**Product:** a wheeled robot that makes inspection rounds in power distribution rooms

**Who needs it, and why**
- Operators of switch and distribution rooms want frequent readings without sending a person in.
- Dealers in switchgear service sell it and look after it. They must be able to change a wheel drive without taking off the covers.

**What it does**
- Drives to a cabinet, reads meters and lamps, takes a thermal picture and listens for partial discharge.
- Puts both cameras at any height from 0.7 to 1.45 m, and crosses its full height range within 15 s.
- Aims its reading camera 90° to either side, 30° up and 10° down.

**Getting about**
- At most 550 mm long, 550 mm wide, 2,100 mm high and 80 kg.
- Turns on the spot in an 800 mm aisle.
- At least 0.8 m/s; 5 hours on a charge.
- Dry indoor floors with 5° ramps, 3 mm cover edges and 8 mm unevenness under its length.

**Safety**
- Stops from full speed within 0.4 m on the level.
- Stays on its wheels when pushed with 50 N at 1.5 m.
- When creeping, a touch at the front stops it with no more than 50 N.
- Where moving parts near fixed ones, a hand meets at most 140 N.
- Emergency stop to ISO 13850, reachable from behind; the buttons survive a 200 N blow.

**Must fit**
- Our existing wall dock, for 25.6 V batteries at 10 A: two sprung contacts 112 mm above the floor and 44 mm apart, with an infrared beam on the centre line at 78 mm.

**Making it**
- 120 a year, built to order.
- We are a small builder of special machines. This volume won't carry steel moulds for plastics.
- Fitters have no measuring equipment, so alignment must come from the parts.

---

**What the aisle and the push ask for**

The mass budget is 78 kg, so the loads use 78. A 5° ramp while gathering speed at 0.5 m/s² takes 78 × (9.81 × 0.087 + 0.5) = 106 N, plus about 15 N of rolling drag. The hardest demand is the push at 1.5 m: 75 N m on a tall, narrow machine. Weight must lie low and the footing must be wide.

**Driven wheels in the middle**

With the driven axle 100 mm from one end, the far corner sweeps a circle of about 900 mm, too much for the aisle. With the axle in the middle the sweep is about 630 mm. That needs casters at both ends, and six wheels on a rigid plate would leave the tyres hanging over an 8 mm dip. Sprung wheels are the usual cure, but a 10 N/mm spring gives up 80 N of a tyre's 139 N in that dip.

So each drive wheel shares a rocker with a front caster. The pivot lies 70 mm ahead of the axle and 100 mm behind the caster's swivel. The robot's own weight presses both down. At 4.9° of swing the wheel moves 6 mm and the caster 8.5 mm the other way, so the wheel shifts 10 mm against the line between the casters. Rubber buffers end the swing.

Estimated loads are 139 N per tyre, 112 N per front caster and 132 N per rear one. One side lifts when all its load has gone across: 139 × 0.37 + 244 × 0.156 = 89 N m, with the casters trailing inward. A push from behind is harder, because the body then tips about the arms' pivots: without ballast the rear casters would lift at 204 N × 0.27 m = 55 N m, or 55 / 1.4 = 39 N at 1.5 m. So two sawn lengths of 80 × 50 mm steel bar stand on the chassis beside the battery, over the rear casters. Together they weigh 7 kg and add 69 × 0.236 = 16 N m.

**Two drives in one line**

Each wheel has a 200 W servo with a brake and a 20:1 planetary gearbox, 194 mm long together. Bolted straight to the arm's face, the two would overlap in the middle by about 40 mm. A turned cup therefore holds each gearbox deep inside the 170 mm wheel, which leaves 12 mm between the motors. The gearbox's own bearings carry the wheel: 550 N allowed, about 280 N when the robot is about to tip.

On the ramp each wheel needs 60 N × 0.085 m = 5.1 N m, against 11 rated. 3,000 rpm through 20:1 gives 1.3 m/s; the drives are set to 1 m/s, and to half of that on slopes.

A dowel and a diamond pin place each pivot bracket in the chassis, so toe and track need no measuring. The chassis is 6.35 mm steel: stiff, and about 8 kg where weight helps.

**A fixed mast instead of a telescope**

A telescopic mast would fold lower, but it needs a rail pair and a drive for each stage, and play adds up at the camera. The permitted height makes it unnecessary. A 1,900 mm mast gives 1,100 mm of stroke in one stage. The thermal window then runs from 522 to 1,622 mm and the reading camera from 630 to 1,730 mm.

The spine is an aluminium extrusion with two 15 mm profile rails on seats milled in one set-up. A 50 N push at 1.5 m bends it with 42 N m above its upper brace. Even as a plain 100 × 62 × 2.5 mm box it sees about 2.5 MPa.

A steel-corded belt lifts the pod. The wheel's servo serves here too, so dealers stock one kind of servo. Through 10:1 and a 20-tooth pulley it gives 500 mm/s and 360 N, against about 27 N of weight. Its brake holds the pod without power.

**Getting the pod through the mast's face**

Two fork blades reach out through gaps of 11 mm beside a central strip. The blades are 5 mm thick there, with 3 mm free on each side. Strip brushes close the gaps.

Near the wings beside the parked pod, and near the head, the lift creeps at 50 mm/s and limits its force to 50 N over weight and friction. On the way down a hand feels twice the weight plus 50 N, or about 105 N.

**Aiming the camera**

A small stepper pans the camera through a 4:1 gear, with a slip ring, so there is no end stop. A flat stepper tilts the balanced ball directly from 15° down to 75° up. Turning about 0.5 kg at 35 mm radius up to 60°/s in 0.2 s takes only 0.003 N m. The rest of the 0.15 N m for pan and 0.03 N m for tilt is there for bearing, cable and slip-ring friction. The thermal camera and the discharge sensor look straight ahead, and the robot turns to face the cabinet.

**A bumper that can't jam**

A hit on the bumper's end twists it by 43 N × 0.233 m = 10 N m, or 5 N m per guide. In a plain 57 mm bush that means 88 N at each end, and four such contacts at a friction of 0.15 hold back 53 N: it would jam. Ball bushes slide. The two springs give 17 N at rest and 43 N at the full 15 mm. The lidar first slows the robot to 0.1 m/s. The switches open within 2 mm and braking takes 3 mm more, while the bumper stands about 13 mm ahead of the shell above it.

The head reaches 16 mm further forward than the bumper, so a flat wall meets it first. A shorter head would not be enough: with the rear casters on a 3 mm edge, the nose leans 3 × 1.8 / 0.27 = 20 mm forward. So a soft foam switch strip, 150 × 13 mm and 20 mm deep, is bonded to the nose and shares the bumper's input on the safety relay. It opens within 3 mm, and braking takes 3 mm more. Foam that takes 0.01 N/mm² when squeezed by a third holds a flat wall back with 150 × 13 × 0.01 = 20 N.

**Covers and pieces for 120 a year**

- The large covers are vacuum-formed 3 mm ABS with 1.2° draft. The body splits at a knee 528 mm up to keep the draws shallow.
- Head, mast cap and pod shells are printed PETG; the ball and the pod's band are sintered nylon. All are painted.
- Spine, strip and casings have a constant section, so they are extruded. One casing serves both sides, turned upside down.
- Brackets and frames are laser-cut and bent. Parts with bearing or rail seats are milled, bored or turned, with related seats in one set-up.

**Battery, cables and stop circuit**

The battery holds 25.6 V × 30 Ah = 768 Wh, or 154 W for 5 hours. Electronics take about 76 W at full load, which leaves as much again for drives and brakes.

Three pod cables lie side by side in a drag chain of 38 mm radius. That is 7.6 diameters of the 5 mm Ethernet cables, so they must be of a kind rated for it.

Either stop button lets the drives ramp down, then removes their torque after 1 s. A channel behind the hood spreads a blow on the buttons.

**Building and servicing**

Chassis, rear casters, ballast, bumper and base shell come first, then the deck. The wheel drives go in from below, built on the bench. The deck's electronics follow, then the mast, also built on the bench. Frame, rear electronics and covers close round it. Pod, battery and doors come last. For service, a dealer raises the robot, unplugs the motor, draws one pivot pin and lowers the whole drive out under the closed covers.

**Check against the brief**

- Size: met, at 536 × 474 × 1,900 mm over nose strip and door locks. Turning in 800 mm: met.
- Mass under 80 kg: 78 kg estimated, with the ballast that the push asks for. Only 2 kg are left: to be weighed.
- Speed: met, 1 m/s. Five hours: not shown yet. Drives, brakes and converter losses may average 78 W; their draw has to be added up, then tested.
- Unevenness: met for the tyres, 10 mm; on a twisted floor one rear caster can lift. That stays open: the rear casters need a rocking axle, or the buyer must say how far the floors twist. Braking down the ramp with 65 N at a tyre needs a friction of about 0.47, and a 3 mm edge about 0.43: to be tested on dusty floors.
- Stop: 1² / (2 × 1.5) = 0.33 m if the tyres find a friction of 0.42. That leaves the controls 0.07 s to react: to be tested. If they need more, the top speed must come down. With the pod up, the rear casters would only just stay down without the ballast's 16 N m.
- Push: from the side 89 / 1.5 = 59 N, met on paper with little to spare. From behind (55 + 16) / 1.415 = 50 N, with nothing to spare on estimated weights: to be tested. Beyond that the rear casters lift, and the body leans forward until the rockers meet their buffers. More ballast would help, but the 2 kg left add only 3 N. From the front: to be worked out, and tested after reversing, when the rear casters stand closer to the middle and the ballast lies 25 mm behind their axles.
- Camera heights: met. Full travel: about 11.5 s, met.
- Aim: the angles are met. At 10° down the line of sight passes the pod's rim by only 5 mm, so the rim may cut the lower part of a wide picture: to be tested. With the pod at the top, the head's switch strip blocks the view beyond about 46° up.
- Front touch: the springs give 26 N after the 5 mm that a stop takes, and 43 N at full travel. The switches' own return force comes on top: to be tested. At the head's nose the strip's foam gives about 20 N after the 6 mm that a stop takes, and the force of its switch comes on top: to be tested. Reaction time adds 1 mm per 10 ms to both stops, and the strip is specified only to 6 mm, so that delay must be settled first. Body shell, pod and chin have no touch switch in the model yet, and need one. Hand force: about 105 N, plus the impact of pod and rotor at 50 mm/s, still to be calculated: to be tested.
- Emergency stop: reach from behind met, with both buttons on the hood's back, 600 mm up. For ISO 13850 the circuit's performance level must be calculated. Its function and the 200 N blow: to be tested.
- Dock: met, with contacts 112 mm up and 44 mm apart, and the receiver at 78 mm. Drive change: met, with the robot raised about 180 mm.
- No steel moulds: met. Alignment from the parts: met for wheels and rails. The spine's screws have 0.5 mm of play, so the mast needs locating pins to stand upright.

The main weak spot is the pod's passage: it clears the wings by about 20 mm and parks 15 to 18 mm above the recess floor. Only creep speed, the force limit and the sensors guard those gaps. The faces of all bought parts must also be checked against the parts delivered.

design.py (build123d, millimetres) builds the pieces and their assembly, and ends with product, the parts list, where each made piece names the folder of its shop programs. Its other words: bodies: what moves as one, the first standing still; joins: how the copies of a body hold; joints: a tree, each at 0 in the pose drawn; stops: copies that meet at the end of a range; couples: gears, screws, belts and cables; followers: pushed along until they touch; rolls: how it runs on the floor; springs: their two ends; cables: drawn only; order: each copy with the way it comes from, and how far; show: about six seconds of the product at work; along: threaded on before the wire is fixed; bends: pressed aside as the other moves; yearly: how many are made in a year; spec: the ratings, loads, sizes and flows of such a product; drives: what moves each axis; tools: tool points with their payload. Part 1 of 6:

FILE: design.py
"""Inspection robot for distribution rooms: a two-wheel base, a belt lift in a mast, and a sensor pod with a pan and tilt ball.

The nose points to -x and the left side to -y. The origin lies on the floor between the drive wheels.
"""
import functools
import math

from build123d import *


def sin(degrees):
    return math.sin(math.radians(degrees))


def cos(degrees):
    return math.cos(math.radians(degrees))


def tan(degrees):
    return math.tan(math.radians(degrees))


def grid(dx, dy, x=0, y=0):
    """The corners of a dx by dy pattern about (x, y)."""
    return [(x + i * dx / 2, y + k * dy / 2) for i in (-1, 1) for k in (-1, 1)]


def ring(diameter, count, start=0):
    return [(diameter / 2 * cos(start + 360 * k / count), diameter / 2 * sin(start + 360 * k / count)) for k in range(count)]


LEFT, RIGHT = -1, 1
SIDES = (LEFT, RIGHT)
UP, DOWN, FRONT, BACK = (0, 0, 1), (0, 0, -1), (-1, 0, 0), (1, 0, 0)

# Metric screws: pitch, tap drill, clearance hole, counterbore
PITCH = {2.5: 0.45, 3: 0.5, 4: 0.7, 5: 0.8, 6: 1.0, 8: 1.25, 10: 1.5}
TAP_DRILL = {2.5: 2.05, 3: 2.5, 4: 3.3, 5: 4.2, 6: 5.0, 8: 6.8}
CLEAR = {2.5: 2.9, 3: 3.4, 4: 4.5, 5: 5.5, 6: 6.6, 8: 9.0}
COUNTERBORE = {2.5: 5.2, 3: 6.5, 4: 7.8, 5: 9.5, 6: 11.0}
SINK = 2.24  # ISO 10642 head over screw size
CLINCH_HOLE, STANDOFF_HOLE = {3: 4.2, 4: 5.4}, {3: 4.2, 4: 7.1}  # shanks of self-clinching nuts and standoffs
INSERT_HOLE, INSERT_LENGTH = 4.0, 4  # M3 heat-set insert
LEAD_IN = 0.5
PRESS, SEAT, BUSH_PRESS = 0.01, 0.005, 0.04  # interference of a bearing in its housing (M7) and on its shaft (k5), and of a plain bush
DOWEL, DOWEL_LENGTH, DOWEL_TIGHT, DOWEL_FREE, DOWEL_OUT = 5, 16, 4.98, 5.03, 6  # ISO 2338: its two reamed holes, and how far it stands out
DIAMOND_D, DIAMOND_LAND, DIAMOND_WAIST = 4.99, 1.2, 3.6  # the head of a diamond pin: 5 g6 over its two lands
THIN, SHEET, THICK = 1.52, 1.9, 3.04  # stock gauges

# Formed covers
WALL = 3
DRAFT = 1.2
SLOPE = tan(DRAFT)
TRIM = 12  # each form runs this far past its trim line
SEAM, GLUE_GAP = 0.5, 0.1

# Base shell and bumper
BASE_FRONT, BASE_BACK, BASE_HALF = -247, 242, 225
SKIRT_Z, BASE_TOP, BASE_EDGE = 35, 236, 8
NOSE_RADIUS, TAIL_RADIUS = 80, 40
NECK_FRONT, NECK_BACK, NECK_HALF, NECK_RADIUS, NECK_DRAFT = -20, 140, 152, 25, 5
LIDAR_X, LIDAR_OPENING = -125, 100
EYE_LENGTH, EYE_HEIGHT = 92, 22
SKIRT_SCREW_X, SKIRT_SCREW_Z = 135, 50
SHELL_POSTS, DIMPLE_MOUTH, DIMPLE_FLOOR, DIMPLE_DEPTH = [(x, y) for x in (-160, 160) for y in (-148, 148)], 30, 20, 3
SHELL_SEAT = BASE_TOP - DIMPLE_DEPTH
BUMPER_FRONT, BUMPER_END, BUMPER_HALF, BUMPER_RADIUS = -258, -152, 233, 88
BUMPER_BOTTOM, BUMPER_TOP, BUMPER_EDGE, BUMPER_HEEL = 32, 120, 5, 30
BUMPER_TRAVEL, BUMPER_GAP = 15, 3  # its switches open in the first 2
NOSE_CUT_X, NOSE_CUT_Z, NOSE_CUT_RADIUS = -163, BUMPER_TOP + 1, 8  # the skirt is cut away where the bumper goes in
SONARS, DOCK_EYE, REAR_SENSOR_D = [(s * 165, 112) for s in SIDES], (0, 78), 18  # (y, z) in the base's back
HATCH_Z, HATCH_OPENING, HATCH_GAP = 185, (268, 82, 6), 1

# Body shells
BODY_BOTTOM, BODY_TOP, BODY_FRONT, BODY_BACK, BODY_HALF = 266, 698, -245, 237, 219
SPLIT_X = -59.5  # the seam between front shell and hood lets each leave its form
SHOULDER_Z, SHOULDER_ANGLE, SHOULDER_EDGE = 442, 21, 12
WING_X, WING_ANGLE, WING_EDGE, WING_CORNER = -111, 19, 5, 16
RECESS_HALF, RECESS_FLOOR, RECESS_EDGE = 93, 430, 6
SCOOP_Z, SCOOP_DEPTH = 325, 38
SLOT_HALF, SHELL_SLOT_HALF, SLOT_BOTTOM = 51, 51.5, 500  # beside the strip, both leave less than a 12 mm finger needs, and a brush closes the gap
WING_SCREW_Y, WING_SCREW_ZS = 206, (528, 650)
RANGE_WINDOW = (76, 28, 5)  # length, height, corner radius
KNEE_Z, HOOD_BACK, HOOD_EDGE = 528, 162, 8  # the seam at the knee keeps both draws shallow
HOOD_ANGLE = math.degrees(math.atan2(BODY_BACK - HOOD_BACK, BODY_TOP - KNEE_Z))
LIGHT_X, LIGHT_Z, LIGHT_PITCH, LIGHT_COUNT, LIGHT_LENGTH, LIGHT_WIDTH, LIGHT_ANGLE = -23, 642, 14.7, 5, 38, 7, 66
LIGHT_MIDDLE = LIGHT_X + LIGHT_PITCH * (LIGHT_COUNT - 1) / 2
LIGHT_BOARD, LIGHT_SOCKET, LIGHT_NOTCH, LIGHT_NOTCH_Z = (88, 42, 1.6), (16, 8, 7), (LIGHT_MIDDLE - 14, LIGHT_MIDDLE + 14), 632  # the socket comes down the notch with the hood
ANTENNA_AT, ANTENNA_TIP = (120, -44), 880
STOP_BUTTON_Y, PUSH_BUTTON_Y, STOP_BUTTON_Z = 100, 30, 600
BUTTON_YS = [s * y for y in (STOP_BUTTON_Y, PUSH_BUTTON_Y) for s in SIDES]

# Side panel and door, as (x, z) and corner radius
PANEL_OUTLINE = [(-150, 268, 2), (173, 268, 2), (173, 558, 25), (135, 621, 110), (-72, 621, 10), (-72, 505, 22), (-150, 475, 3)]
PANEL_LAP, PANEL_CUT_DEPTH = 5, 16
REAR_START = PANEL_OUTLINE[1][0] - PANEL_LAP
PANEL_SCREWS = [(-137, 277), (-137, 466), (-55, 608), (157, 564), (160, 399), (160, 277)]
BOSS_OUTLINE = [(-51, 503), (148, 503), (148, 557), (79, 600), (-42, 600), (-51, 591)]
BOSS_HEIGHT, BOSS_BEVEL = 6, 12
DOOR_OUTLINE = [(-130, 290), (117, 290), (148, 323), (148, 494), (-52, 494), (-130, 462)]
DOOR_HEIGHT, DOOR_RISE, DOOR_BEVEL, DOOR_LAP = 12, 8.75, 22, 11
LOCK_AT, LOCK_D, LOCK_FLATS, LOCK_PLAY = (-68, 344), 19, 16, 0.2
VENT_X, VENT_Z, VENT_END, VENT_PITCH, VENT_COUNT, VENT_WIDTH = 20, 324, 109, 15.3, 5, 5

# Mast covers and head
MAST_FRONT, MAST_BACK, MAST_HALF, MAST_BEVEL, MAST_RADIUS, MAST_TOP = -59, 52, 90, 18, 10, 1826
CASING_WALL = 2
CASING_BOTTOM = BODY_TOP + SEAM
CASING_LENGTH = MAST_TOP - CASING_BOTTOM
CASING_RIB, TROUGH_XS, TROUGH_Y = 1.6, (-35, 38), 82.5  # two ribs inside the casing guide the legs of the drag chain
HOOK_XS, HOOK_Y, HOOK_GRIP, HOOK_PLAY = (-11, -2), 83, 5, 0.2  # a third one hooks on the stays
STAY_ZS, STAY_FRONT, STAY_NECK, STAY_INSIDE, STAY_BOLT_Z = (730, 1100, 1775), -22, (12, 28), 64, -12  # clear of the drag chain's bend
STRIP_WIDTH, STRIP_FACE, STRIP_BOTTOM, STRIP_TOP = 80, MAST_FRONT, 420, MAST_TOP - 1
STRIP_THICK, STRIP_WALL, STRIP_RIB = 8.5, 1.6, 8  # a hollow section with a solid rib under each pair of screws
STRIP_LIP, STRIP_REBATE = 2, 2  # behind its face the strip stands back from the fork
BRUSH_X, BRUSH_BACK, BRUSH_PLAY, BRISTLES = STRIP_FACE + 5, (3, 4), 0.4, 1.2
BROW_BOTTOM, BROW_SCREW_Y, BROW_SCREW_Z = 1804, 24, 1816
HEIGHT = 1900
CAP_WALL, CAP_CORNER = 2.6, 35
CAP_CHEEK = [(-90, HEIGHT), (-123, 1866), (-123, MAST_TOP + SEAM)]
CAP_SCREW_XS, CAP_SCREW_Z = (-16, 29), 1858
HEAD_TIP, HEAD_HALF, HEAD_TOP, HEAD_CHIN, HEAD_ANGLE, HEAD_EDGE = -274, 87, 1897, 1866, 28, 10
HEAD_WINDOW, HEAD_WINDOW_RUN = (94, 30, 3), 58  # its middle lies this far down the chin
LAMP_Y, LAMP_RUN, LAMP_HOLE = 32, 25, 12
HEAD_SCREW_XS = (-110, -70)
NOSE_STRIP, NOSE_STRIP_Z, NOSE_LEAD_HOLE = (150, 13, 20), 1879.5, 4  # the switch strip covers the flat of the nose, which meets a wall before the bumper does

# Pod shells and ball
PAN_X = -154
POD_RADIUS, POD_HALF, POD_BACK, POD_BACK_HALF, POD_FLANK = 81, 75, 58, 54, 37
POD_BOTTOM, POD_SEAM, POD_SHOULDER, POD_TOP, POD_WALL, POD_CHAMFER = 448, 519, 587, 616, 2.5, 7
CREASE_ANGLES, FACET_ENDS = (52, 60), (-22, -6)  # at the bottom and at the top
COLLAR_RADIUS, COLLAR_OPENING = 50, 47.5
SHOULDER_FLAT = ((POD_HALF, POD_SHOULDER + 1), (COLLAR_RADIUS - 1, POD_TOP))  # each flank runs on as a flat across the cone, as (y, z)
BAND_HALF, BAND_PROUD, BAND_RIB = 14, 2.5, 2
BADGE_HALF, BADGE_FLAT, BADGE_TIP = 28, 32, 56
THERMAL_Z, THERMAL_WINDOW, THERMAL_OPENING, THERMAL_SEAT = 522, 41, 46, -78.5
BALL_Z, BALL_RADIUS, BALL_HALF, BALL_FLAT, BALL_WINDOW = 630, 45, 25, 38, 44
CHEEK_RADIUS, CHEEK_WALL = 46.5, 2
PAN_POSE = 30

# Chassis
CHASSIS_Z, CHASSIS_THICK, CHASSIS_END, CHASSIS_HALF = 138, 6.35, 228, 205
CHASSIS_TOP = CHASSIS_Z + CHASSIS_THICK
WHEEL_NOTCH_X, WHEEL_NOTCH_Y, MOUNT_NOTCH_X, MOUNT_NOTCH_Y, CAMERA_NOTCH_X, CAMERA_NOTCH_Y = 82, 162, 38, 151, -206, 50
DECK_POSTS, DECK_POST_D, SHELL_POST_D = grid(110, 256, x=60), 20, 12
NECK_OPENING = (138, 284, 8)
RISER_X, RISER_Y, RISER_SIZE = 60, 129, (64, 24, 10)  # where the cables pass chassis and deck
RISERS = [(RISER_X, s * RISER_Y) for s in SIDES]
RISER_WAYS = {"lidar": (-24, 4), "signal": (-16, 4), "rear": (-8, 4), "dock": (-1, 3), "motor": (8, 8), "plus": (17, 4), "minus": (24, 4)}  # place in the grommet, and cable's size
SKIRT_BRACKET_WIDTH, SKIRT_BOLT_Y, SKIRT_BOLT_PITCH = 30, 197, 16
BATTERY_X, BATTERY_SIZE = 92, (280, 230, 76)
BATTERY_Z = CHASSIS_TOP + SHEET
BATTERY_SOCKET, PLUG_NOSE, PLUG_D, PLUG_HEIGHT = (60, 90, BATTERY_Z + BATTERY_SIZE[2]), (28, 11), 34, 64
PLUG_WAYS = {"supply": (0, 0, 9), "plus": (5, 8, 4), "minus": (9, -3, 4), "data": (-9, 3, 3)}  # place in the plug, and cable's size
STRAP_XS, STRAP_WIDTH, STRAP_BOLT_Y, STRAP_END, STRAP_PLAY = (-25, 190), 25, 141, 150, 0.5
HATCH_X, HATCH_POST, HATCH_POST_Y, HATCH_POST_XS, HATCH_SCREW_ZS = 236, (30, 15, 76), 124, (211, 222), (170, 208)
BATTERY_PAD, BATTERY_PAD_Y = (40, 50, 6), 85  # squeezed by a third
BALLAST_AT, BALLAST, BALLAST_BOLT_PITCH = (166, 180), (112, 50, 80), 80  # 3.5 kg on each side keeps the rear casters down when the mast is pushed from behind
LIDAR_Z, LIDAR_PATTERN, LIDAR_STAND_HALF, LIDAR_FEET, LIDAR_WELL = 222, grid(44, 44), 42, grid(44, 110), (82, 92, 8)
SENSOR_X, SENSOR_RISE, SENSOR_PITCH, SENSOR_DEPTH, SENSOR_FEET = -215, 18, 45, 25, [(17, -20), (17, 20)]
EYE_Z = CHASSIS_TOP + SENSOR_RISE
CONTACT_Y, CONTACT_Z, CONTACT_D, CONTACT_STEM, TERMINAL_THICK, TERMINAL_BARREL = 22, 112, 20, 10, 0.8, (10, 0, 9)
CONTACT_BLOCK_X, CONTACT_BLOCK, CONTACT_BOLT_Y = 222, (20, 100, 45), 42
CONTACT_FLATS, CONTACT_SLOT, CONTACT_SUNK, CONTACT_REACH, CONTACT_THREAD, CONTACT_WASHER = 16, 16.2, 4, 25, 13, 2

# Casters: the rear ones stand under the chassis, the front ones under the swing arms
CASTER_X, CASTER_Y, CASTER_D, CASTER_TRAIL = 170, 107, 75, 29
CASTERS = grid(2 * CASTER_X, 2 * CASTER_Y)
FRONT_CASTERS, REAR_CASTERS = CASTERS[:2], CASTERS[2:]
CASTER_HEIGHT, CASTER_PLATE, CASTER_BOLTS, CASTER_BLOCK_BOLTS = 100, (70, 58, 3), grid(52, 42), [(0, -18), (0, 18)]

# The bumper runs on two ball bushes near its corners, so that it can't cock
BUMPER_PIN_Y, BUMPER_PIN_Z, BUMPER_PIN_D, BUMPER_CLIP = 172, 104.5, 12, (10, 20, 1.2)  # the last: DIN 6799 10
BUMPER_BAR_HALF, BUMPER_BAR_HEIGHT, BUMPER_BAR_THICK, BUMPER_STEP_Y, BUMPER_STEP = 182, 20, 18, 144, 10
BUMPER_BAR_X = BUMPER_FRONT + WALL + (BUMPER_PIN_Z + BUMPER_BAR_HEIGHT / 2 - BUMPER_BOTTOM) * SLOPE
BUMPER_BAR_BACK = BUMPER_BAR_X + BUMPER_BAR_THICK
BUMPER_GUIDE, GUIDE_WALL, GUIDE_BOLT_XS, BALL_BUSH_D, BALL_BUSH_LENGTH = (74, 28, 48), 4, (17, 57), 21, 57  # the bush: LM12LUU
BALL_BUSH_SEAT = BALL_BUSH_D + 0.03  # a press would close the bush up: it is set with retaining compound
GUIDE_FRONT = BUMPER_BAR_BACK + BUMPER_TRAVEL
GUIDE_BACK = GUIDE_FRONT + BUMPER_GUIDE[0]
BALL_BUSH_X = GUIDE_BACK - GUIDE_WALL - BALL_BUSH_LENGTH
BUMPER_SPRING = dict(wire=1.3, outer=20, active_coils=5, free_length=38, fitted_length=BALL_BUSH_X - BUMPER_BAR_BACK)
BUMPER_SWITCH_X, BUMPER_SWITCH_Y, BUMPER_SWITCH_HALF, BUMPER_SWITCH_WIDTH, BUMPER_SWITCH_PITCH, BUMPER_SWITCH_EAR = -188, 54, 25, 16, 28, 3

# Wheel drives
WHEEL_D, WHEEL_WIDTH, WHEEL_Y = 170, 40, 185
AXLE_Z = WHEEL_D / 2
TYRE_BORE, RIM_WEB, RIM_PILOT = 140, 5, 3
RIM_D = TYRE_BORE - 2 * GLUE_GAP
FLANGE, FLANGE_PILOT, FLANGE_BOLTS = 60, 50, ring(70, 4, 45)  # the 60 mm servo frame
SERVO_LENGTH, SERVO_SHAFT, OUTPUT_SHAFT, OUTPUT_LENGTH = 112, 14, 12, 35  # with encoder and brake
WHEEL_GEARBOX, WHEEL_RATIO, LIFT_GEARBOX, LIFT_RATIO = 82, 20, 71, 10  # length with the motor's adapter, and ratio
HUB_D, WHEEL_BOLTS = 40, ring(31.5, 4, 45)  # the wheel gearbox's output flange, ISO 9409-1-31.5-4-M5
GEAR_NOSE, GEAR_PILOT, GEAR_FLANGE, GEAR_BOLTS = 19.5, 64, (86, 4), ring(79, 4)  # its mounting flange, size 64
KEY, KEY_LENGTH, KEY_START, KEY_DEPTH = 4, 25, 8, 2.5  # DIN 6885 for a 12 mm shaft
# Each swing arm is a rocker with the wheel behind its pivot and the front caster before it
# A tyre bears about 140 N, on a sill and under braking too, and the wide track of the tyres steadies the mast
ARM_FACE_Y, ARM_THICK, ARM_HALF, ARM_WAIST, ARM_BACK = 154, 18, 38, 20, 49
PIVOT_X, PIVOT_D, PIVOT_FLANGE, PIVOT_BOLT = -70, 12, (28, 3), 10
PIVOT_SHANK = PIVOT_D - 0.03
ARM_Y = ARM_FACE_Y - ARM_THICK / 2
MOUNT_D, MOUNT_WEB, MOUNT_BOLTS = 108, 8, grid(80, 56)
HUB_FACE = WHEEL_Y + WHEEL_WIDTH / 2 - RIM_WEB - ARM_FACE_Y
MOUNT_SEAT = HUB_FACE - GEAR_NOSE
MOUNT_END = MOUNT_SEAT + MOUNT_WEB
CLEVIS_WIDTH, CLEVIS_GAP, CLEVIS_IN, CLEVIS_OUT = 26, 20.2, 22, 17  # the last two: its faces, from the arm's middle
CLEVIS_BOLTS, CLEVIS_DOWELS = [(-6, -9), (6, 14)], [(6, -9), (-6, 14)]
CASTER_SEAT_THICK, CASTER_SEAT_SINK, CASTER_SEAT_BOLT_XS, CASTER_SEAT_DOWEL_XS = AXLE_Z + ARM_HALF - CASTER_HEIGHT, 22, (-7.5, 7.5), (-18, 18)
ARM_BUFFER, BUFFER_REACH, ARM_SWING = (12, 8), 75, 4.9  # between its buffers the wheel rises or sinks 10 against the casters

# Body frame
DECK_THICK, DECK_FRONT, DECK_BACK, DECK_HALF = 7.94, -239, 232, 208.5
DECK_TOP = BODY_BOTTOM + DECK_THICK
RANGE_Z = DECK_TOP + SENSOR_RISE
PANEL_STANDOFF, HOOD_STANDOFF, REAR_STANDOFF, BOARD_STANDOFF = 10, 16, 8, 6
FRAME_IN = BODY_HALF - PANEL_STANDOFF
FRAME_OUT = FRAME_IN + SHEET
TIE_Z = BODY_TOP - WALL - HOOD_STANDOFF
FRAME_FOOT, FRAME_HEAD, FRAME_FLANGE = (-110, 135), (-40, 120), 24
FRAME_BOLT_Y, FRAME_BOLT_XS, TIE_BOLT_XS = 194, (-90, 10, 100), (-25, 105)
FRAME_WINDOW_BACK = 140
HOOD_SCREWS = grid(130, 300, x=50)
CORNER_BAR_BACK, CORNER_BAR_THICK, CORNER_BAR_ZS, CORNER_BOLT_X, CORNER_BOLT_ZS = -44, 15, (515, 663), -53, (548, 630)
HINGE_AXIS, HINGE_ZS, HINGE_BOLT_X, HINGE_BOLT_PITCH, DOOR_SWING = (167, 204.5), (350, 448), 155, 28, 90
DOOR_BLOCK, DOOR_BLOCK_X, DOOR_BOLT_PITCH, HINGE_PAD, DOOR_LIFT = (28, 30, 6.35), 108, 13, 3, 8
HINGE_PAD_Y = BODY_HALF + DOOR_HEIGHT - DOOR_BLOCK[2]
TRAY_BACK = BODY_BACK - WALL - REAR_STANDOFF + SHEET
TRAY_HALF, SHELF_TOP, TRAY_BOLTS, TRAY_LIP_Z = 160, 470, [(212, -130), (212, 130)], 487
TIE_LIP_Z, TIE_LEAD_HOLE = 660, 16
REAR_SCREWS = grid(290, 130, y=375)
GRILLE_Z, GRILLE_PITCH, FAN_Y, SPEAKER_Y, MAIN_SWITCH_Z, FAN_BOLTS = 390, 10, -75, 75, 420, grid(50, 50)
OUTLET_Z, AIR_SENSOR_Z, AIR_PROBE_D = 500, 345, 20  # the fan draws room air in beside the probe; it leaves by the doors' vents, and past the computer above the shelf

# Electronics: where each unit stands, and its body's length, width and height
EAR = 7  # from a unit's body to its screws
UNITS = {"Servo drive": ([(160, -130), (160, 0), (160, 130)], DECK_TOP, (76, 100, 28)),
         "Fuse holder": ([(-75, -130)], DECK_TOP, (22, 60, 34)),
         "Contactor": ([(-34, -130)], DECK_TOP, (50, 80, 56)),
         "Safety relay": ([(-135, 130)], DECK_TOP, (46, 80, 70)),
         "Inertial sensor": ([(-135, 30)], DECK_TOP, (30, 30, 14)),
         "Computer": ([(135, -70)], SHELF_TOP, (110, 140, 48)),
         "Router": ([(110, 85)], SHELF_TOP, (70, 100, 26))}
SOCKETS, SOCKET_HEIGHT = {"Servo drive": 6, "Fuse holder": 3, "Contactor": 5, "Safety relay": 9, "Inertial sensor": 1, "Computer": 12, "Router": 5}, 6
BOARD_THICK = 1.6
POWER_BOARD_AT, POWER_BOARD, POWER_BOARD_HOLES, SPACER = (-140, -90), (100, 130), grid(90, 120), 10
POWER_SOCKETS = {"supply": (38, -10), "safety relay": (-22, 52), **{name: (14 * k - 35, -50) for k, name in enumerate(("lights", "head lamps", "router", "fan", "pod", "computer"))}}
POD_BOARD_Z, POD_BOARD, POD_BOARD_HOLES = 497, (60, 76), grid(50, 66)
POD_SOCKETS = {"supply": (24, -6), "link": (24, 8), "tilt": (11, 24), "camera": (-8, 24), "thermal": (-24, 18), "pan": (-24, 2), "discharge": (-24, -16), "home": (24, -20)}

# Lift
STROKE, SLOW_ZONE, TOP_SLOW_ZONE = 1100, 400, 100  # the pod slows down 150 over the wings, and 150 under the head
SPINE_FRONT, SPINE_BACK, SPINE_HALF, SPINE_WALL, SPINE_BOTTOM, SPINE_TOP = -12, 50, 50, 2.5, 370, 1810
GROOVE_HALF, GROOVE_X, PAD_THICK, RIB, RIB_XS = 24, 0, 7, 12, (0, 44)
RIB_Y = SPINE_HALF - RIB / 2
CASING_SCREWS = (-510, -170, 170, 510)  # from the casing's middle
RAIL_Y, RAIL_BOTTOM, RAIL_LENGTH, RAIL_PITCH, RAIL_END = 34, 435, 1300, 60, 20  # 15 mm profile rail
RAIL_HOLES = range(RAIL_END, RAIL_LENGTH, RAIL_PITCH)
SEAT_STOCK, DATUM_Y = 1.5, RAIL_Y - 7.5  # both rail seats are milled in one set-up, and the right rail lies against a shoulder
BLOCK_ZS, BLOCK_HEIGHT, BLOCK_BOLTS = (480, 593), 28, grid(26, 26)
LIFT_BASE_THICK, LIFT_BASE_BOLTS, CHEEK_FOOT_XS = 9.53, grid(165, 70, x=10.5), (-40, 30, 90)
LIFT_BASE_TOP = DECK_TOP + LIFT_BASE_THICK
CHEEK_THICK, CHEEK_BOLT_ZS = 12, (385, 435)
CHEEK_OUT = SPINE_HALF + CHEEK_THICK
LIFT_GEAR_Y, MOTOR_CHEEK_HALF, MOTOR_FOOT_PITCH = 23, 35, 25
BELT_X, DRIVE_Z, IDLER_Z, BELT_WIDTH, BELT_BACK = -23, 335, 1765, 15, 1.65
PULLEY_TEETH, BELT_PITCH, PULLEY_D, PULLEY_HALF, PULLEY_HUB = 20, 5, 30.7, 10, 8  # HTD 5M
FORK_HALF, FORK_GAP, FORK_TOP, FORK_ROOF, TENSION_Y = 23.8, 15.8, 35, 15, 10  # the tension screws stay inside the roof over the fork's whole travel
TOP_PLATE_THICK = 19
TOP_PLATE_TOP = SPINE_TOP + TOP_PLATE_THICK
HEAD_CABLE_X, HEAD_CABLE_Z, HEAD_CABLE_HOLE = 28, 570, 18  # the head's cables rise inside the spine
BRIDGE_ZS, BRIDGE_HEIGHT, BRIDGE_BOLT_Y, LIFT_BUFFER = (427, 1743), 14, 35, 15
LIFT_BUFFERS = [(-45.5, s * 14) for s in SIDES]  # each pair takes the 2.5 J of a run at full speed in 5; the guide blocks have 7 or more
STRIP_BACK, BRIDGE_SINK, CARRIAGE_SINK, RAIL_SEAT = STRIP_FACE + STRIP_THICK, 4.5, 4.2, 9.7
CARRIAGE_BACK, CARRIAGE_THICK, CARRIAGE_ZS, CARRIAGE_EDGE = SPINE_FRONT - BLOCK_HEIGHT, 8, (454, 616), 58
CARRIAGE_FACE = CARRIAGE_BACK - CARRIAGE_THICK
CLAMP_ZS, CLAMP_SIZE, CLAMP_BOLT_Y, CLAMP_TEETH = (520, 555), (8, 33, 32), 12.2, 6
BLADE_Y, BLADE_THICK, BLADE_BOTTOM, BLADE_TOP, BLADE_BOLT_ZS = 45.5, 8, 536, 572, (542, 565)
BLADE_WAIST, BLADE_WAIST_XS = 5, (-67, -55.5)  # it passes strip, casing and front shell with 3 or more on each side
GLIDE, GLIDE_HOLE = (12, 2), 5  # four glides on the carriage run 0.5 behind the strip's ribs, and bear it when it is pressed
FLAG_Z, FLAG_HEIGHT, FLAG_PITCH, LIMIT_PITCH, LIMIT_TRIP = 532, 40, 20, 18, 2  # the limits trip this far past the stroke, 3 short of the buffers
FLAG_LOW, FLAG_HIGH = FLAG_Z - FLAG_HEIGHT / 2, FLAG_Z + FLAG_HEIGHT / 2
LIMIT_ZS = (FLAG_LOW - LIMIT_TRIP, FLAG_LOW + SLOW_ZONE, FLAG_HIGH + STROKE - TOP_SLOW_ZONE, FLAG_HIGH + STROKE + LIMIT_TRIP)  # lower limit, home and slow-down, upper slow-down, upper limit
CHAIN_Y, CHAIN_RADIUS, CHAIN_END, CHAIN_ZS, CHAIN_BOLT_PITCH = -66.5, 38, (15, 27, 28), (585, 1160), 14
CHAIN_ROOM, CHAIN_FLOOR, CHAIN_EAR = 20, 3, 5  # two Ethernet cables of 5 and the supply of 4 take 14 of its width
CHAIN_FRONT = CARRIAGE_FACE + CHAIN_EAR
CHAIN_XS = (CHAIN_FRONT + CHAIN_END[0] / 2, CHAIN_FRONT + CHAIN_END[0] / 2 + 2 * CHAIN_RADIUS)

# Inside the pod, about the pan axis
POD_PLATE_Z, POD_PLATE_TOP, POD_RIB_X, POD_RIB_TOP, TAIL_HALF, TAIL_BOLT_XS, POD_CABLE_Z = 553, 558, 43, 565, 6, (68, 82), 527.5
POD_BOSSES, POD_LEAD_HOLE, LEAD_HOLE, PAN_HOUSING_DROP = [(-40, -45), (-40, 45), (30, -56), (30, 56)], (-14, -40), 10, 16
POD_WEB_X, POD_LEG_X, POD_BRACKET_HALF, POD_BRACKET_BOLTS = 46, -32, 32, [(35, -20), (35, 20)]
POD_POSTS, POD_POST_D, POD_FLOOR_NUT = [(-20, -24), (-20, 24)], 8, (25, 0)
POD_FLOOR_SCREWS, POD_FLOOR = [*POD_POSTS, POD_FLOOR_NUT], POD_BOTTOM + POD_WALL + THIN
SOUND_Y, SOUND_Z, SOUND_FACE, CORE_BOLT_Y, THERMAL_CORE = 46, 478, -56, 9, 38
PAN_HOUSING_BOLTS, PAN_BOLTS, PAN_MOTOR_BOLTS = ring(39, 4, 45), ring(27, 4, 45), grid(23, 23)  # the last: NEMA 11
MODULE, WHEEL_TEETH, PINION_TEETH, BACKLASH = 1, 68, 17, 0.08
PAN_MOTOR_Y = MODULE * (WHEEL_TEETH + PINION_TEETH) / 2
PAN_BEARING_ZS, SPINDLE_TOP, PAN_WHEEL_WIDTH, PAN_WHEEL_HUB, HOME_RADIUS, MAGNET_HOLE, MAGNET_Z = (545, 550), 565, 6, 8, 27, 3.9, 2.5
PILOT_RELIEF = 0.2  # the pan housing seats on its flange alone: its pilot and the bearings stay this far off the floor of the recess
PINION_Z, PINION_HUB, PINION_LENGTH = 558.5, 6, 13
SPINDLE_BORE, SPINDLE_SPACER, CLIP_ROOM = 10, 3, 28  # the spacer sets the circlip below the housing's shoulder, where DIN 471 17 has the 25 that it needs
CLIP_Z, SLIP_RING_Z = PAN_BEARING_ZS[0] - SPINDLE_SPACER, POD_PLATE_Z - PAN_HOUSING_DROP
SLIP_RING_FLANGE, SLIP_RING_LENGTH, SLIP_RING_STUB = 3, 36, (7.8, 10)
YOKE_Z = SPINDLE_TOP + PAN_WHEEL_HUB
YOKE_HALF, YOKE_WALL, YOKE_WIDTH, YOKE_TOP, YOKE_BORE, YOKE_FLOOR_HOLE, YOKE_CABLE_Z = 26, 3, 52, 14, 15, 12, -42
TILT_MOTOR_EAR, TRUNNION_BOLT, TRUNNION_BORE, CHEEK_SCREWS, CHEEK_SEAT = 21.5, 12, 9.5, [(-14, -26), (14, -26)], 3
TRUNNION_JOURNAL = 11.99  # 12 g6: the inner ring stands still under its load, so the trunnion slides into it by hand
LID_D, LID_THICK, LID_SCREWS, TILT_BEARING_Y = 70, 3, ring(60, 3, 60), 18.5
ZOOM_HALF, ZOOM_SCREWS = 14, [(-14, -8), (-14, 8)]
TILT_GRUB_Y, TILT_NUT_X, SHAFT_FLAT = 19.5, -4.6, 2


# ---------------------------------------------------------------- features that many pieces share
ON_FLOOR = (Align.CENTER, Align.CENTER, Align.MIN)
HANGING = (Align.CENTER, Align.CENTER, Align.MAX)


def outward(side):
    return (0, side, 0)


def plane(origin, z=UP, x=None):
    """A plane at origin that faces z. Its x is the product's x, or its y where it faces along x."""
    z = Vector(z).normalized()
    x = Vector(x or ((0, 1, 0) if abs(z.X) > 0.99 else (1, 0, 0)))
    return Plane(origin, x_dir=x - z * x.dot(z), z_dir=z)


def at(origin, z=UP, x=None):
    return plane(origin, z, x).location


def level(points, z):
    return [(x, y, z) for x, y in points]


def outline(corners):
    """A sketch through corners (x, y) or (x, y, radius)."""
    with BuildSketch() as sketch:
        points = [c[:2] for c in corners]
        turning = sum(a[0] * b[1] - b[0] * a[1] for a, b in zip(points, points[1:] + points[:1]))
        Polygon(*(points if turning > 0 else points[::-1]), align=None)
        for x, y, radius in (c for c in corners if len(c) > 2 and c[2] > 0):
            fillet(sketch.vertices().sort_by_distance((x, y, 0))[0], radius)
    return sketch.sketch


def inset(corners, by):
    """The corners of an outline moved inward, with their radii."""
    points = [Vector(c[:2]) for c in corners]
    hand = math.copysign(1, sum(a.cross(b).Z for a, b in zip(points, points[1:] + points[:1])))
    moved = []
    for k, corner in enumerate(corners):
        a, b = (points[k] - points[k - 1]).normalized(), (points[(k + 1) % len(points)] - points[k]).normalized()
        point = points[k] + Vector(-a.Y - b.Y, a.X + b.X) * (hand * by / (1 + a.dot(b)))
        radius = corner[2] - by * math.copysign(1, hand * a.cross(b).Z) if len(corner) > 2 and corner[2] else 0
        moved.append((point.X, point.Y, max(radius, 0)))
    return moved


def mirrored(half):
    """An outline from its half at +y."""
    return half + [(c[0], -c[1], *c[2:]) for c in half[::-1] if c[1]]


def folded(path, thickness, radius=None):
    """The section of a sheet that is bent along this middle line; the inside radius is one thickness unless given."""
    points, radius = [Vector(p) for p in path], radius or thickness
    runs = [(b - a).normalized() for a, b in zip(points, points[1:])]
    faces = {1: [], -1: []}
    for point, a, b in zip(points, runs[:1] + runs, runs + runs[-1:]):
        mitre, turn = Vector(-a.Y - b.Y, a.X + b.X) * (thickness / 2 / (1 + a.dot(b))), a.cross(b).Z
        for hand, face in faces.items():
            corner = point + mitre * hand
            face.append((corner.X, corner.Y, 0 if abs(turn) < 1e-6 else radius + (0 if turn * hand > 0 else thickness)))
    return outline(faces[1] + faces[-1][::-1])


def stepped(steps, start=0):
    """Half the section of a turned piece along z, from its steps (diameter, z of the step's end)."""
    corners, z = [(0, start)], start
    for diameter, end in steps:
        corners += [(diameter / 2, z), (diameter / 2, end)]
        z = end
    return Plane.XZ * outline(corners + [(0, z)])


def rims(part, *circles):
    """The round edges about z with the given (diameter, z)."""
    return [e for e in part.edges().filter_by(GeomType.CIRCLE) for d, z in circles
            if abs(2 * e.radius - d) < 0.005 and (e.arc_center - Vector(0, 0, z)).length < 0.005]


def block(x0, x1, y0, y1, z0, z1, mode=Mode.ADD):
    with Locations(((x0 + x1) / 2, (y0 + y1) / 2, (z0 + z1) / 2)):
        Box(abs(x1 - x0), abs(y1 - y0), abs(z1 - z0), mode=mode)


def pegs(points, diameter, height, way=UP):
    with Locations(*[at(p, way) for p in points]):
        Cylinder(diameter / 2, height, align=ON_FLOOR)


def drill(points, diameter, depth, way=UP):
    """Holes from points on a face that looks along way."""
    with Locations(*[at(p, way) for p in points]):
        Cylinder(diameter / 2, depth, align=HANGING, mode=Mode.SUBTRACT)


def tap(points, size, depth, way=UP):
    """Blind threads, drilled three pitches deeper."""
    drill(points, size, depth, way)
    drill(points, TAP_DRILL[size], depth + 3 * PITCH[size], way)


def dowel_seats(points, way=UP):
    """Blind reamed holes that end in the drill's point."""
    depth, radius = DOWEL_LENGTH - DOWEL_OUT + 1, DOWEL / 2 - 0.1
    drill(points, DOWEL_TIGHT, depth, way)
    with Locations(*[at(p, way) * Pos(0, 0, -depth) for p in points]):
        Cone(0, radius, radius / tan(59), align=HANGING, mode=Mode.SUBTRACT)


def counterbore(points, size, depth, sink, way=UP):
    drill(points, CLEAR[size], depth, way)
    drill(points, COUNTERBORE[size], sink, way)


def countersink(points, size, depth, way=UP):
    drill(points, CLEAR[size], depth, way)
    with Locations(*[at(p, way) for p in points]):
        Cone(size / 2, SINK * size / 2, (SINK - 1) * size / 2, align=HANGING, mode=Mode.SUBTRACT)


def rounded_rectangle(length, height, radius, x=0, y=0):
    return outline([(x + i * length / 2, y + k * height / 2, radius) for i, k in ((-1, -1), (1, -1), (1, 1), (-1, 1))])


def slots(centres, length, width, angle=0):
    with BuildSketch() as sketch:
        with Locations(*centres):
            SlotOverall(length, width, rotation=angle)
    return sketch.sketch


def through(sketch, where, reach=10):
    """Cuts a sketch through a wall that lies at the plane where."""
    extrude(where * sketch, amount=reach, both=True, mode=Mode.SUBTRACT)


def side_view(y=0):
    """The plane at y whose coordinates are the product's x and z."""
    return Plane.XZ.offset(-y)


def end_view(x=0):
    """The plane at x whose coordinates are the product's y and z."""
    return Plane.YZ.offset(x)


# ---------------------------------------------------------------- covers of the base
def base_plan(z, wall=0.0):
    corners = mirrored([(BASE_FRONT, BASE_HALF, NOSE_RADIUS), (BASE_BACK, BASE_HALF, TAIL_RADIUS)])
    return inset(corners, wall + (z - SKIRT_Z) * SLOPE)


def skirt_y(z):
    return BASE_HALF - (z - SKIRT_Z) * SLOPE


@functools.cache
def base_form(wall):
    """The base shell as one solid, or the room inside it."""
    neck = mirrored([(NECK_FRONT, NECK_HALF, NECK_RADIUS), (NECK_BACK, NECK_HALF, NECK_RADIUS)])
    top, crown = BASE_TOP - wall, BODY_BOTTOM - SEAM - wall
    with BuildPart() as form:
        loft([Plane.XY.offset(z) * outline(base_plan(z, wall)) for z in (SKIRT_Z - TRIM, top)], ruled=True)
        fillet(form.edges().group_by(Axis.Z)[-1], BASE_EDGE - wall)
        loft([Plane.XY.offset(z) * outline(inset(neck, wall + (z - BASE_TOP) * tan(NECK_DRAFT))) for z in (top, crown)], ruled=True)
        fillet(form.edges().group_by(Axis.Z)[-1], 5 - wall)
        fillet(form.faces().filter_by(Plane.XY).sort_by(Axis.Z)[-2].inner_wires()[0].edges(), 3 + wall)
        lag = wall * tan(math.degrees(math.atan2(2 * DIMPLE_DEPTH, DIMPLE_MOUTH - DIMPLE_FLOOR)) / 2)
        with Locations(*level(SHELL_POSTS, top)):
            Cone(DIMPLE_FLOOR / 2 + lag, DIMPLE_MOUTH / 2 + lag, DIMPLE_DEPTH, align=HANGING, mode=Mode.SUBTRACT)
    return form.part


def base_top_openings():
    with BuildSketch() as sketch:
        with Locations((LIDAR_X, 0)):
            Circle(LIDAR_OPENING / 2)
        add(rounded_rectangle(*NECK_OPENING, x=(NECK_FRONT + NECK_BACK) / 2))
    return sketch.sketch


def base_eye():
    return slots([(0, EYE_Z)], EYE_LENGTH, EYE_HEIGHT)


def hatch_opening():
    return rounded_rectangle(*HATCH_OPENING, y=HATCH_Z)


def nose_cut():
    return outline([(BASE_FRONT - 2 * TRIM, SKIRT_Z - 2 * TRIM), (NOSE_CUT_X, SKIRT_Z - 2 * TRIM), (NOSE_CUT_X, NOSE_CUT_Z, NOSE_CUT_RADIUS), (BASE_FRONT - 2 * TRIM, NOSE_CUT_Z)])


TAIL_WAY = tuple(Vector(1, 0, SLOPE).normalized())


def on_tail(points):
    """Places (y, z) on the base's back."""
    return [(BASE_BACK - (z - SKIRT_Z) * SLOPE, y, z) for y, z in points]


def base_shell_holes():
    """(points, diameter, the way that the wall faces)"""
    return [(level(SHELL_POSTS, SHELL_SEAT), CLEAR[4], UP),
            *[([(x, s * skirt_y(SKIRT_SCREW_Z), SKIRT_SCREW_Z) for x in (-SKIRT_SCREW_X, SKIRT_SCREW_X)], CLEAR[4], (0, s, SLOPE)) for s in SIDES],
            (on_tail([*SONARS, DOCK_EYE]), REAR_SENSOR_D + 0.5, TAIL_WAY),
            (on_tail([(s * CONTACT_Y, CONTACT_Z) for s in SIDES]), CONTACT_D + 2, BACK)]


def pierce(holes):
    """Drills each of a formed cover's holes right through its wall."""
    for points, diameter, way in holes:
        drill([Vector(p) + Vector(way) for p in points], diameter, WALL + 2, way)


def make_base_shell():
    with BuildPart() as part:
        add(base_form(0))
        add(base_form(WALL), mode=Mode.SUBTRACT)
        split(bisect_by=Plane.XY.offset(SKIRT_Z))
        through(base_top_openings(), Plane.XY.offset(BASE_TOP), BODY_BOTTOM - BASE_TOP)
        through(base_eye(), end_view(BASE_FRONT))
        through(hatch_opening(), end_view(BASE_BACK))
        through(nose_cut(), side_view(), BASE_HALF + 1)
        pierce(base_shell_holes())
    return part.part


@functools.cache
def bumper_form(wall):
    plan = mirrored([(BUMPER_FRONT, BUMPER_HALF, BUMPER_RADIUS), (BUMPER_END + 3 * TRIM, BUMPER_HALF)])
    low, heel = BUMPER_BOTTOM - TRIM, BUMPER_END + 3
    crown = [(BUMPER_FRONT - TRIM, low - TRIM), (heel + TRIM, low - TRIM), (heel, BUMPER_TOP, BUMPER_HEEL), (BUMPER_FRONT - TRIM, BUMPER_TOP)]
    with BuildPart() as form:
        loft([Plane.XY.offset(z) * outline(inset(plan, wall + (z - BUMPER_BOTTOM) * SLOPE)) for z in (low, BUMPER_TOP + TRIM)], ruled=True)
        extrude(side_view() * outline(inset(crown, wall)), amount=BUMPER_HALF + TRIM, both=True, mode=Mode.INTERSECT)
        fillet([e for e in form.edges() if e.bounding_box().max.Z > BUMPER_TOP - 2 * BUMPER_HEEL and
                (e.bounding_box().min.Z > BUMPER_TOP - wall - 0.1 or e.center().X > BUMPER_END - BUMPER_HEEL / 2) and e.bounding_box().size.Y < 2 * BUMPER_HALF - BUMPER_RADIUS], BUMPER_EDGE - wall)
    return form.part


def bumper_opening():
    """The room that the base takes."""
    nose, half, radius = inset(base_plan(SKIRT_Z), -1)[0]
    return outline(mirrored([(nose + (BUMPER_TOP - SKIRT_Z) * SLOPE - BUMPER_GAP, half, radius), (BUMPER_END + 3 * TRIM, half)]))


def make_bumper():
    with BuildPart() as part:
        add(bumper_form(0))
        add(bumper_form(WALL), mode=Mode.SUBTRACT)
        split(bisect_by=Plane.XY.offset(BUMPER_BOTTOM))
        split(bisect_by=end_view(BUMPER_END), keep=Keep.BOTTOM)
        through(bumper_opening(), Plane.XY.offset(BUMPER_TOP), BUMPER_TOP)
    return part.part


# ---------------------------------------------------------------- covers of the body
def wing_x(y):
    """The upright face beside the pod, at y."""
    return WING_X + (abs(y) - RECESS_HALF) * tan(WING_ANGLE)


def wing_way(side):
    return (-cos(WING_ANGLE), side * sin(WING_ANGLE), 0)


@functools.cache
def front_form(wall):
    """The front shell as one solid, drawn along x, or the room inside it."""
    rear, low = SPLIT_X + TRIM, BODY_BOTTOM - 2 * TRIM
    far = rear + 2 * TRIM

    def half(x):
        return BODY_HALF + (x - SPLIT_X) * SLOPE

    plan = mirrored([(BODY_FRONT, half(BODY_FRONT), NOSE_RADIUS), (far, half(far))])
    edge = half(wing_x(BODY_HALF))
    wings = mirrored([(wing_x(0), 0), (wing_x(edge), edge), (far, half(far))])
    shoulder = plane((BODY_FRONT, 0, SHOULDER_Z), (-sin(SHOULDER_ANGLE), 0, cos(SHOULDER_ANGLE))).offset(-wall)
    top = plane((SPLIT_X, 0, BODY_TOP), (-SLOPE, 0, 1)).offset(-wall)
    back = SPLIT_X - WALL
    lean = SCOOP_DEPTH / (RECESS_FLOOR - SCOOP_Z)
    scoop = [(BODY_FRONT - 2 * TRIM, SCOOP_Z - 2 * TRIM / lean), (BODY_FRONT + SCOOP_DEPTH, RECESS_FLOOR, 20), (back, RECESS_FLOOR + 4, 8),
             (back, BODY_TOP - WALL * SLOPE, WALL + 1), (far, BODY_TOP + (far - SPLIT_X) * SLOPE), (far, BODY_TOP + 2 * TRIM), (BODY_FRONT - 2 * TRIM, BODY_TOP + 2 * TRIM)]
    flank = plane((back, RECESS_HALF, 0), (SLOPE, 1, 0)).offset(wall)
    with BuildPart() as upright:
        extrude(Plane.XY.offset(SHOULDER_Z - 2 * TRIM) * outline(inset(wings, wall)), amount=BODY_TOP)
        split(bisect_by=top, keep=Keep.BOTTOM)
        fillet([e for e in upright.edges() if e.center().Z > BODY_TOP - TRIM and abs(e.center().Y) > BODY_HALF - TRIM], WING_CORNER - wall)
        fillet([e for s in SIDES for e in upright.faces().filter_by(GeomType.PLANE).filter_by(lambda f: f.normal_at().dot(Vector(wing_way(s))) > 0.999)[0].edges()
                if e.center().Z > SHOULDER_Z and abs(e.center().Y) > 1], WING_EDGE - wall)
    with BuildPart() as lower:
        extrude(Plane.XY.offset(low - TRIM) * outline(inset(plan, wall)), amount=BODY_TOP)
        split(bisect_by=shoulder, keep=Keep.BOTTOM)
        fillet([e for e in lower.faces().sort_by(Axis.Z)[-1].edges() if e.center().X < SPLIT_X], SHOULDER_EDGE - wall)
    with BuildPart() as form:
        add([lower.part, upright.part])
        extrude(side_view() * outline(inset(scoop, -wall)), amount=2 * BODY_HALF, both=True, mode=Mode.SUBTRACT)
        for body in (lower.part, upright.part):
            with BuildPart(mode=Mode.PRIVATE) as beside:
                add(body)
                split(bisect_by=flank)
                rim = beside.faces().sort_by(Axis.Y)[0].edges()
                fillet([e for e in rim if e.center().X < (rear if e.center().Z > SHOULDER_Z - TRIM else BODY_FRONT + TRIM)], RECESS_EDGE - wall)
            add([beside.part, mirror(beside.part, Plane.XZ, mode=Mode.PRIVATE)])
        split(bisect_by=plane((rear, 0, low), (SLOPE, 0, 1)))
        split(bisect_by=end_view(rear), keep=Keep.BOTTOM)
    return form.part


def panel_opening():
    """What the shells leave open behind a side panel."""
    corners = inset(PANEL_OUTLINE, PANEL_LAP)
    return outline([(x, z - 2 * TRIM, 0) for x, z, _ in corners[:2]] + [(x, z, max(r, 4)) for x, z, r in corners[2:]])


def lift_slot():
    return outline([(-SHELL_SLOT_HALF, SLOT_BOTTOM, 5), (SHELL_SLOT_HALF, SLOT_BOTTOM, 5), (SHELL_SLOT_HALF, BODY_TOP + TRIM), (-SHELL_SLOT_HALF, BODY_TOP + TRIM)])


def range_opening():
    return rounded_rectangle(*RANGE_WINDOW, y=RANGE_Z)


def front_shell_holes():
    return [([(wing_x(WING_SCREW_Y), s * WING_SCREW_Y, z) for z in WING_SCREW_ZS], CLEAR[4], wing_way(s)) for s in SIDES]


def make_front_shell():
    with BuildPart() as part:
        add(front_form(0))
        add(front_form(WALL), mode=Mode.SUBTRACT)
        split(bisect_by=Plane.XY.offset(BODY_BOTTOM))
        split(bisect_by=end_view(SPLIT_X), keep=Keep.BOTTOM)
        for side in SIDES:
            through(panel_opening(), side_view(side * BODY_HALF), PANEL_CUT_DEPTH)
        through(lift_slot(), end_view(SPLIT_X))
        through(range_opening(), end_view(BODY_FRONT))
        pierce(front_shell_holes())
    return part.part


def hood_y(z):
    return BODY_HALF - (z - KNEE_Z) * SLOPE


def hood_x(z):
    return BODY_BACK - (z - KNEE_Z) * tan(HOOD_ANGLE)


HOOD_WAY = (cos(HOOD_ANGLE), 0, sin(HOOD_ANGLE))


@functools.cache
def hood_form(wall):
    def plan(z):
        front, back = SPLIT_X - 3 * TRIM + (z - KNEE_Z) * SLOPE + wall, hood_x(z) - wall / cos(HOOD_ANGLE)
        return Plane.XY.offset(z) * outline(mirrored([(front, hood_y(z) - wall, 20 - wall), (back, hood_y(z) - wall, TAIL_RADIUS - wall)]))

    with BuildPart() as form:
        loft([plan(KNEE_Z - TRIM), plan(BODY_TOP - wall)], ruled=True)
        fillet(form.edges().group_by(Axis.Z)[-1], HOOD_EDGE - wall)
    return form.part


def mast_plan():
    return mirrored([(MAST_FRONT, MAST_HALF - MAST_BEVEL, 3), (MAST_FRONT + MAST_BEVEL, MAST_HALF, 3), (MAST_BACK, MAST_HALF, MAST_RADIUS)])

def mast_opening():
    (x0, y0, _), (x1, y1, _), rear = inset(mast_plan(), 1)[:3]
    return outline(mirrored([(x0 - TRIM, y0 - TRIM), (x1, y1, 8), rear]))


def light_bar_centres():
    return [(LIGHT_X + k * LIGHT_PITCH, LIGHT_Z) for k in range(LIGHT_COUNT)]


def light_slots():
    return slots(light_bar_centres(), LIGHT_LENGTH, LIGHT_WIDTH, LIGHT_ANGLE)


def hood_holes():
    return [(level(HOOD_SCREWS, BODY_TOP), CLEAR[4], UP), (level([ANTENNA_AT], BODY_TOP), 6.5, UP),
            ([(hood_x(STOP_BUTTON_Z), y, STOP_BUTTON_Z) for y in BUTTON_YS], 22, HOOD_WAY)]


def make_hood():
    with BuildPart() as part:
        add(hood_form(0))
        add(hood_form(WALL), mode=Mode.SUBTRACT)
        split(bisect_by=Plane.XY.offset(KNEE_Z))
        split(bisect_by=end_view(SPLIT_X + SEAM))
        through(mast_opening(), Plane.XY.offset(BODY_TOP))
        for side in SIDES:
            through(panel_opening(), side_view(side * BODY_HALF))
            through(light_slots(), side_view(side * BODY_HALF))
        pierce(hood_holes())
    return part.part


@functools.cache
def rear_form(wall):
    front = REAR_START - TRIM
    low, high = BODY_BOTTOM - 2 * TRIM, KNEE_Z + 2 * TRIM
    half = BODY_HALF - SEAM / 2  # it passes under the side panels' edges
    plan = mirrored([(front - TRIM, half + 2 * TRIM * SLOPE), (BODY_BACK, half - (BODY_BACK - REAR_START) * SLOPE, TAIL_RADIUS)])
    ends = [(front, low), (BODY_BACK + TRIM, low + 4), (BODY_BACK + TRIM, high - 4), (front, high)]
    with BuildPart() as form:
        extrude(Plane.XY.offset(low) * outline(inset(plan, wall)), amount=high - low)
        extrude(side_view() * outline(ends), amount=2 * BODY_HALF, both=True, mode=Mode.INTERSECT)
    return form.part


def rear_grilles():
    return slots([(y, z + k * GRILLE_PITCH) for y in (FAN_Y, SPEAKER_Y) for z, rows in ((GRILLE_Z, 2), (OUTLET_Z, 1)) for k in range(-rows, rows + 1)], 50, 5)


def rear_cover_holes():
    return [([(BODY_BACK, y, z) for y, z in REAR_SCREWS], CLEAR[4], BACK), ([(BODY_BACK, 0, MAIN_SWITCH_Z)], 25, BACK), ([(BODY_BACK, 0, AIR_SENSOR_Z)], AIR_PROBE_D + 2, BACK)]


def make_rear_cover():
    with BuildPart() as part:
        add(rear_form(0))
        add(rear_form(WALL), mode=Mode.SUBTRACT)
        block(REAR_START, BODY_BACK + TRIM, -2 * BODY_HALF, 2 * BODY_HALF, BODY_BOTTOM, KNEE_Z - SEAM, Mode.INTERSECT)
        through(rear_grilles(), end_view(BODY_BACK))
        pierce(rear_cover_holes())
    return part.part


def bevelled(corners, height, bevel, top, low):
    """A raised field: its flanks rise by height over bevel, from the corners to a flat top, and run on down to low."""
    run = bevel / height
    with BuildPart() as form:
        loft([Plane.XY.offset(low) * outline(inset(corners, bevel - (top - low) * run)), Plane.XY.offset(top) * outline(inset(corners, bevel))], ruled=True)
    return form.part


@functools.cache
def panel_form(wall):
    """The left side panel's sheet, with x and y as the product's x and z."""
    lag = wall * tan(math.degrees(math.atan2(BOSS_HEIGHT, BOSS_BEVEL)) / 2)
    (x0, y0, _), (x1, _, _), y1 = *PANEL_OUTLINE[:2], PANEL_OUTLINE[4][1]
    with BuildPart() as form:
        block(x0 - 3 * TRIM, x1 + 3 * TRIM, y0 - 3 * TRIM, y1 + 3 * TRIM, -TRIM, WALL - wall)
        add(bevelled(inset(BOSS_OUTLINE, lag), BOSS_HEIGHT, BOSS_BEVEL, WALL + BOSS_HEIGHT - wall, WALL - wall))
    return form.part


def door_opening():
    return outline([(x, z, 6) for x, z, _ in inset(DOOR_OUTLINE, DOOR_LAP)])


def make_left_panel():
    with BuildPart() as part:
        add(panel_form(0))
        add(panel_form(WALL), mode=Mode.SUBTRACT)
        extrude(outline(PANEL_OUTLINE), amount=WALL + BOSS_HEIGHT, mode=Mode.INTERSECT)
        through(door_opening(), Plane.XY, WALL + 1)
        drill(level(PANEL_SCREWS, WALL), CLEAR[4], WALL)
    return part.part


def make_right_panel():
    with BuildPart() as part:
        add(mirror(make_left_panel(), Plane.YZ, mode=Mode.PRIVATE))
    return part.part


@functools.cache
def door_form(wall):
    lag = wall * tan(math.degrees(math.atan2(DOOR_RISE, DOOR_BEVEL)) / 2)
    return bevelled(inset(DOOR_OUTLINE, lag), DOOR_RISE, DOOR_BEVEL, DOOR_HEIGHT - wall, -4)


def door_edge():
    return outline([(x, z, 3) for x, z in DOOR_OUTLINE])


def door_vents():
    with BuildSketch() as sketch:
        for k in range(VENT_COUNT):
            x = VENT_X + k * VENT_PITCH
            with Locations(((x + VENT_END) / 2, VENT_Z + (VENT_END - x) / 2)):
                SlotCenterToCenter((VENT_END - x) / cos(45), VENT_WIDTH, rotation=45)
    return sketch.sketch


def lock_cutout():
    """The double-D of a 19 mm cam lock, which keeps the barrel from turning"""
    with BuildSketch() as sketch:
        with Locations(LOCK_AT):
            Circle((LOCK_D + LOCK_PLAY) / 2)
            Rectangle(LOCK_FLATS + LOCK_PLAY, 2 * LOCK_D, mode=Mode.INTERSECT)
        fillet(sketch.vertices(), 2.2)
    return sketch.sketch
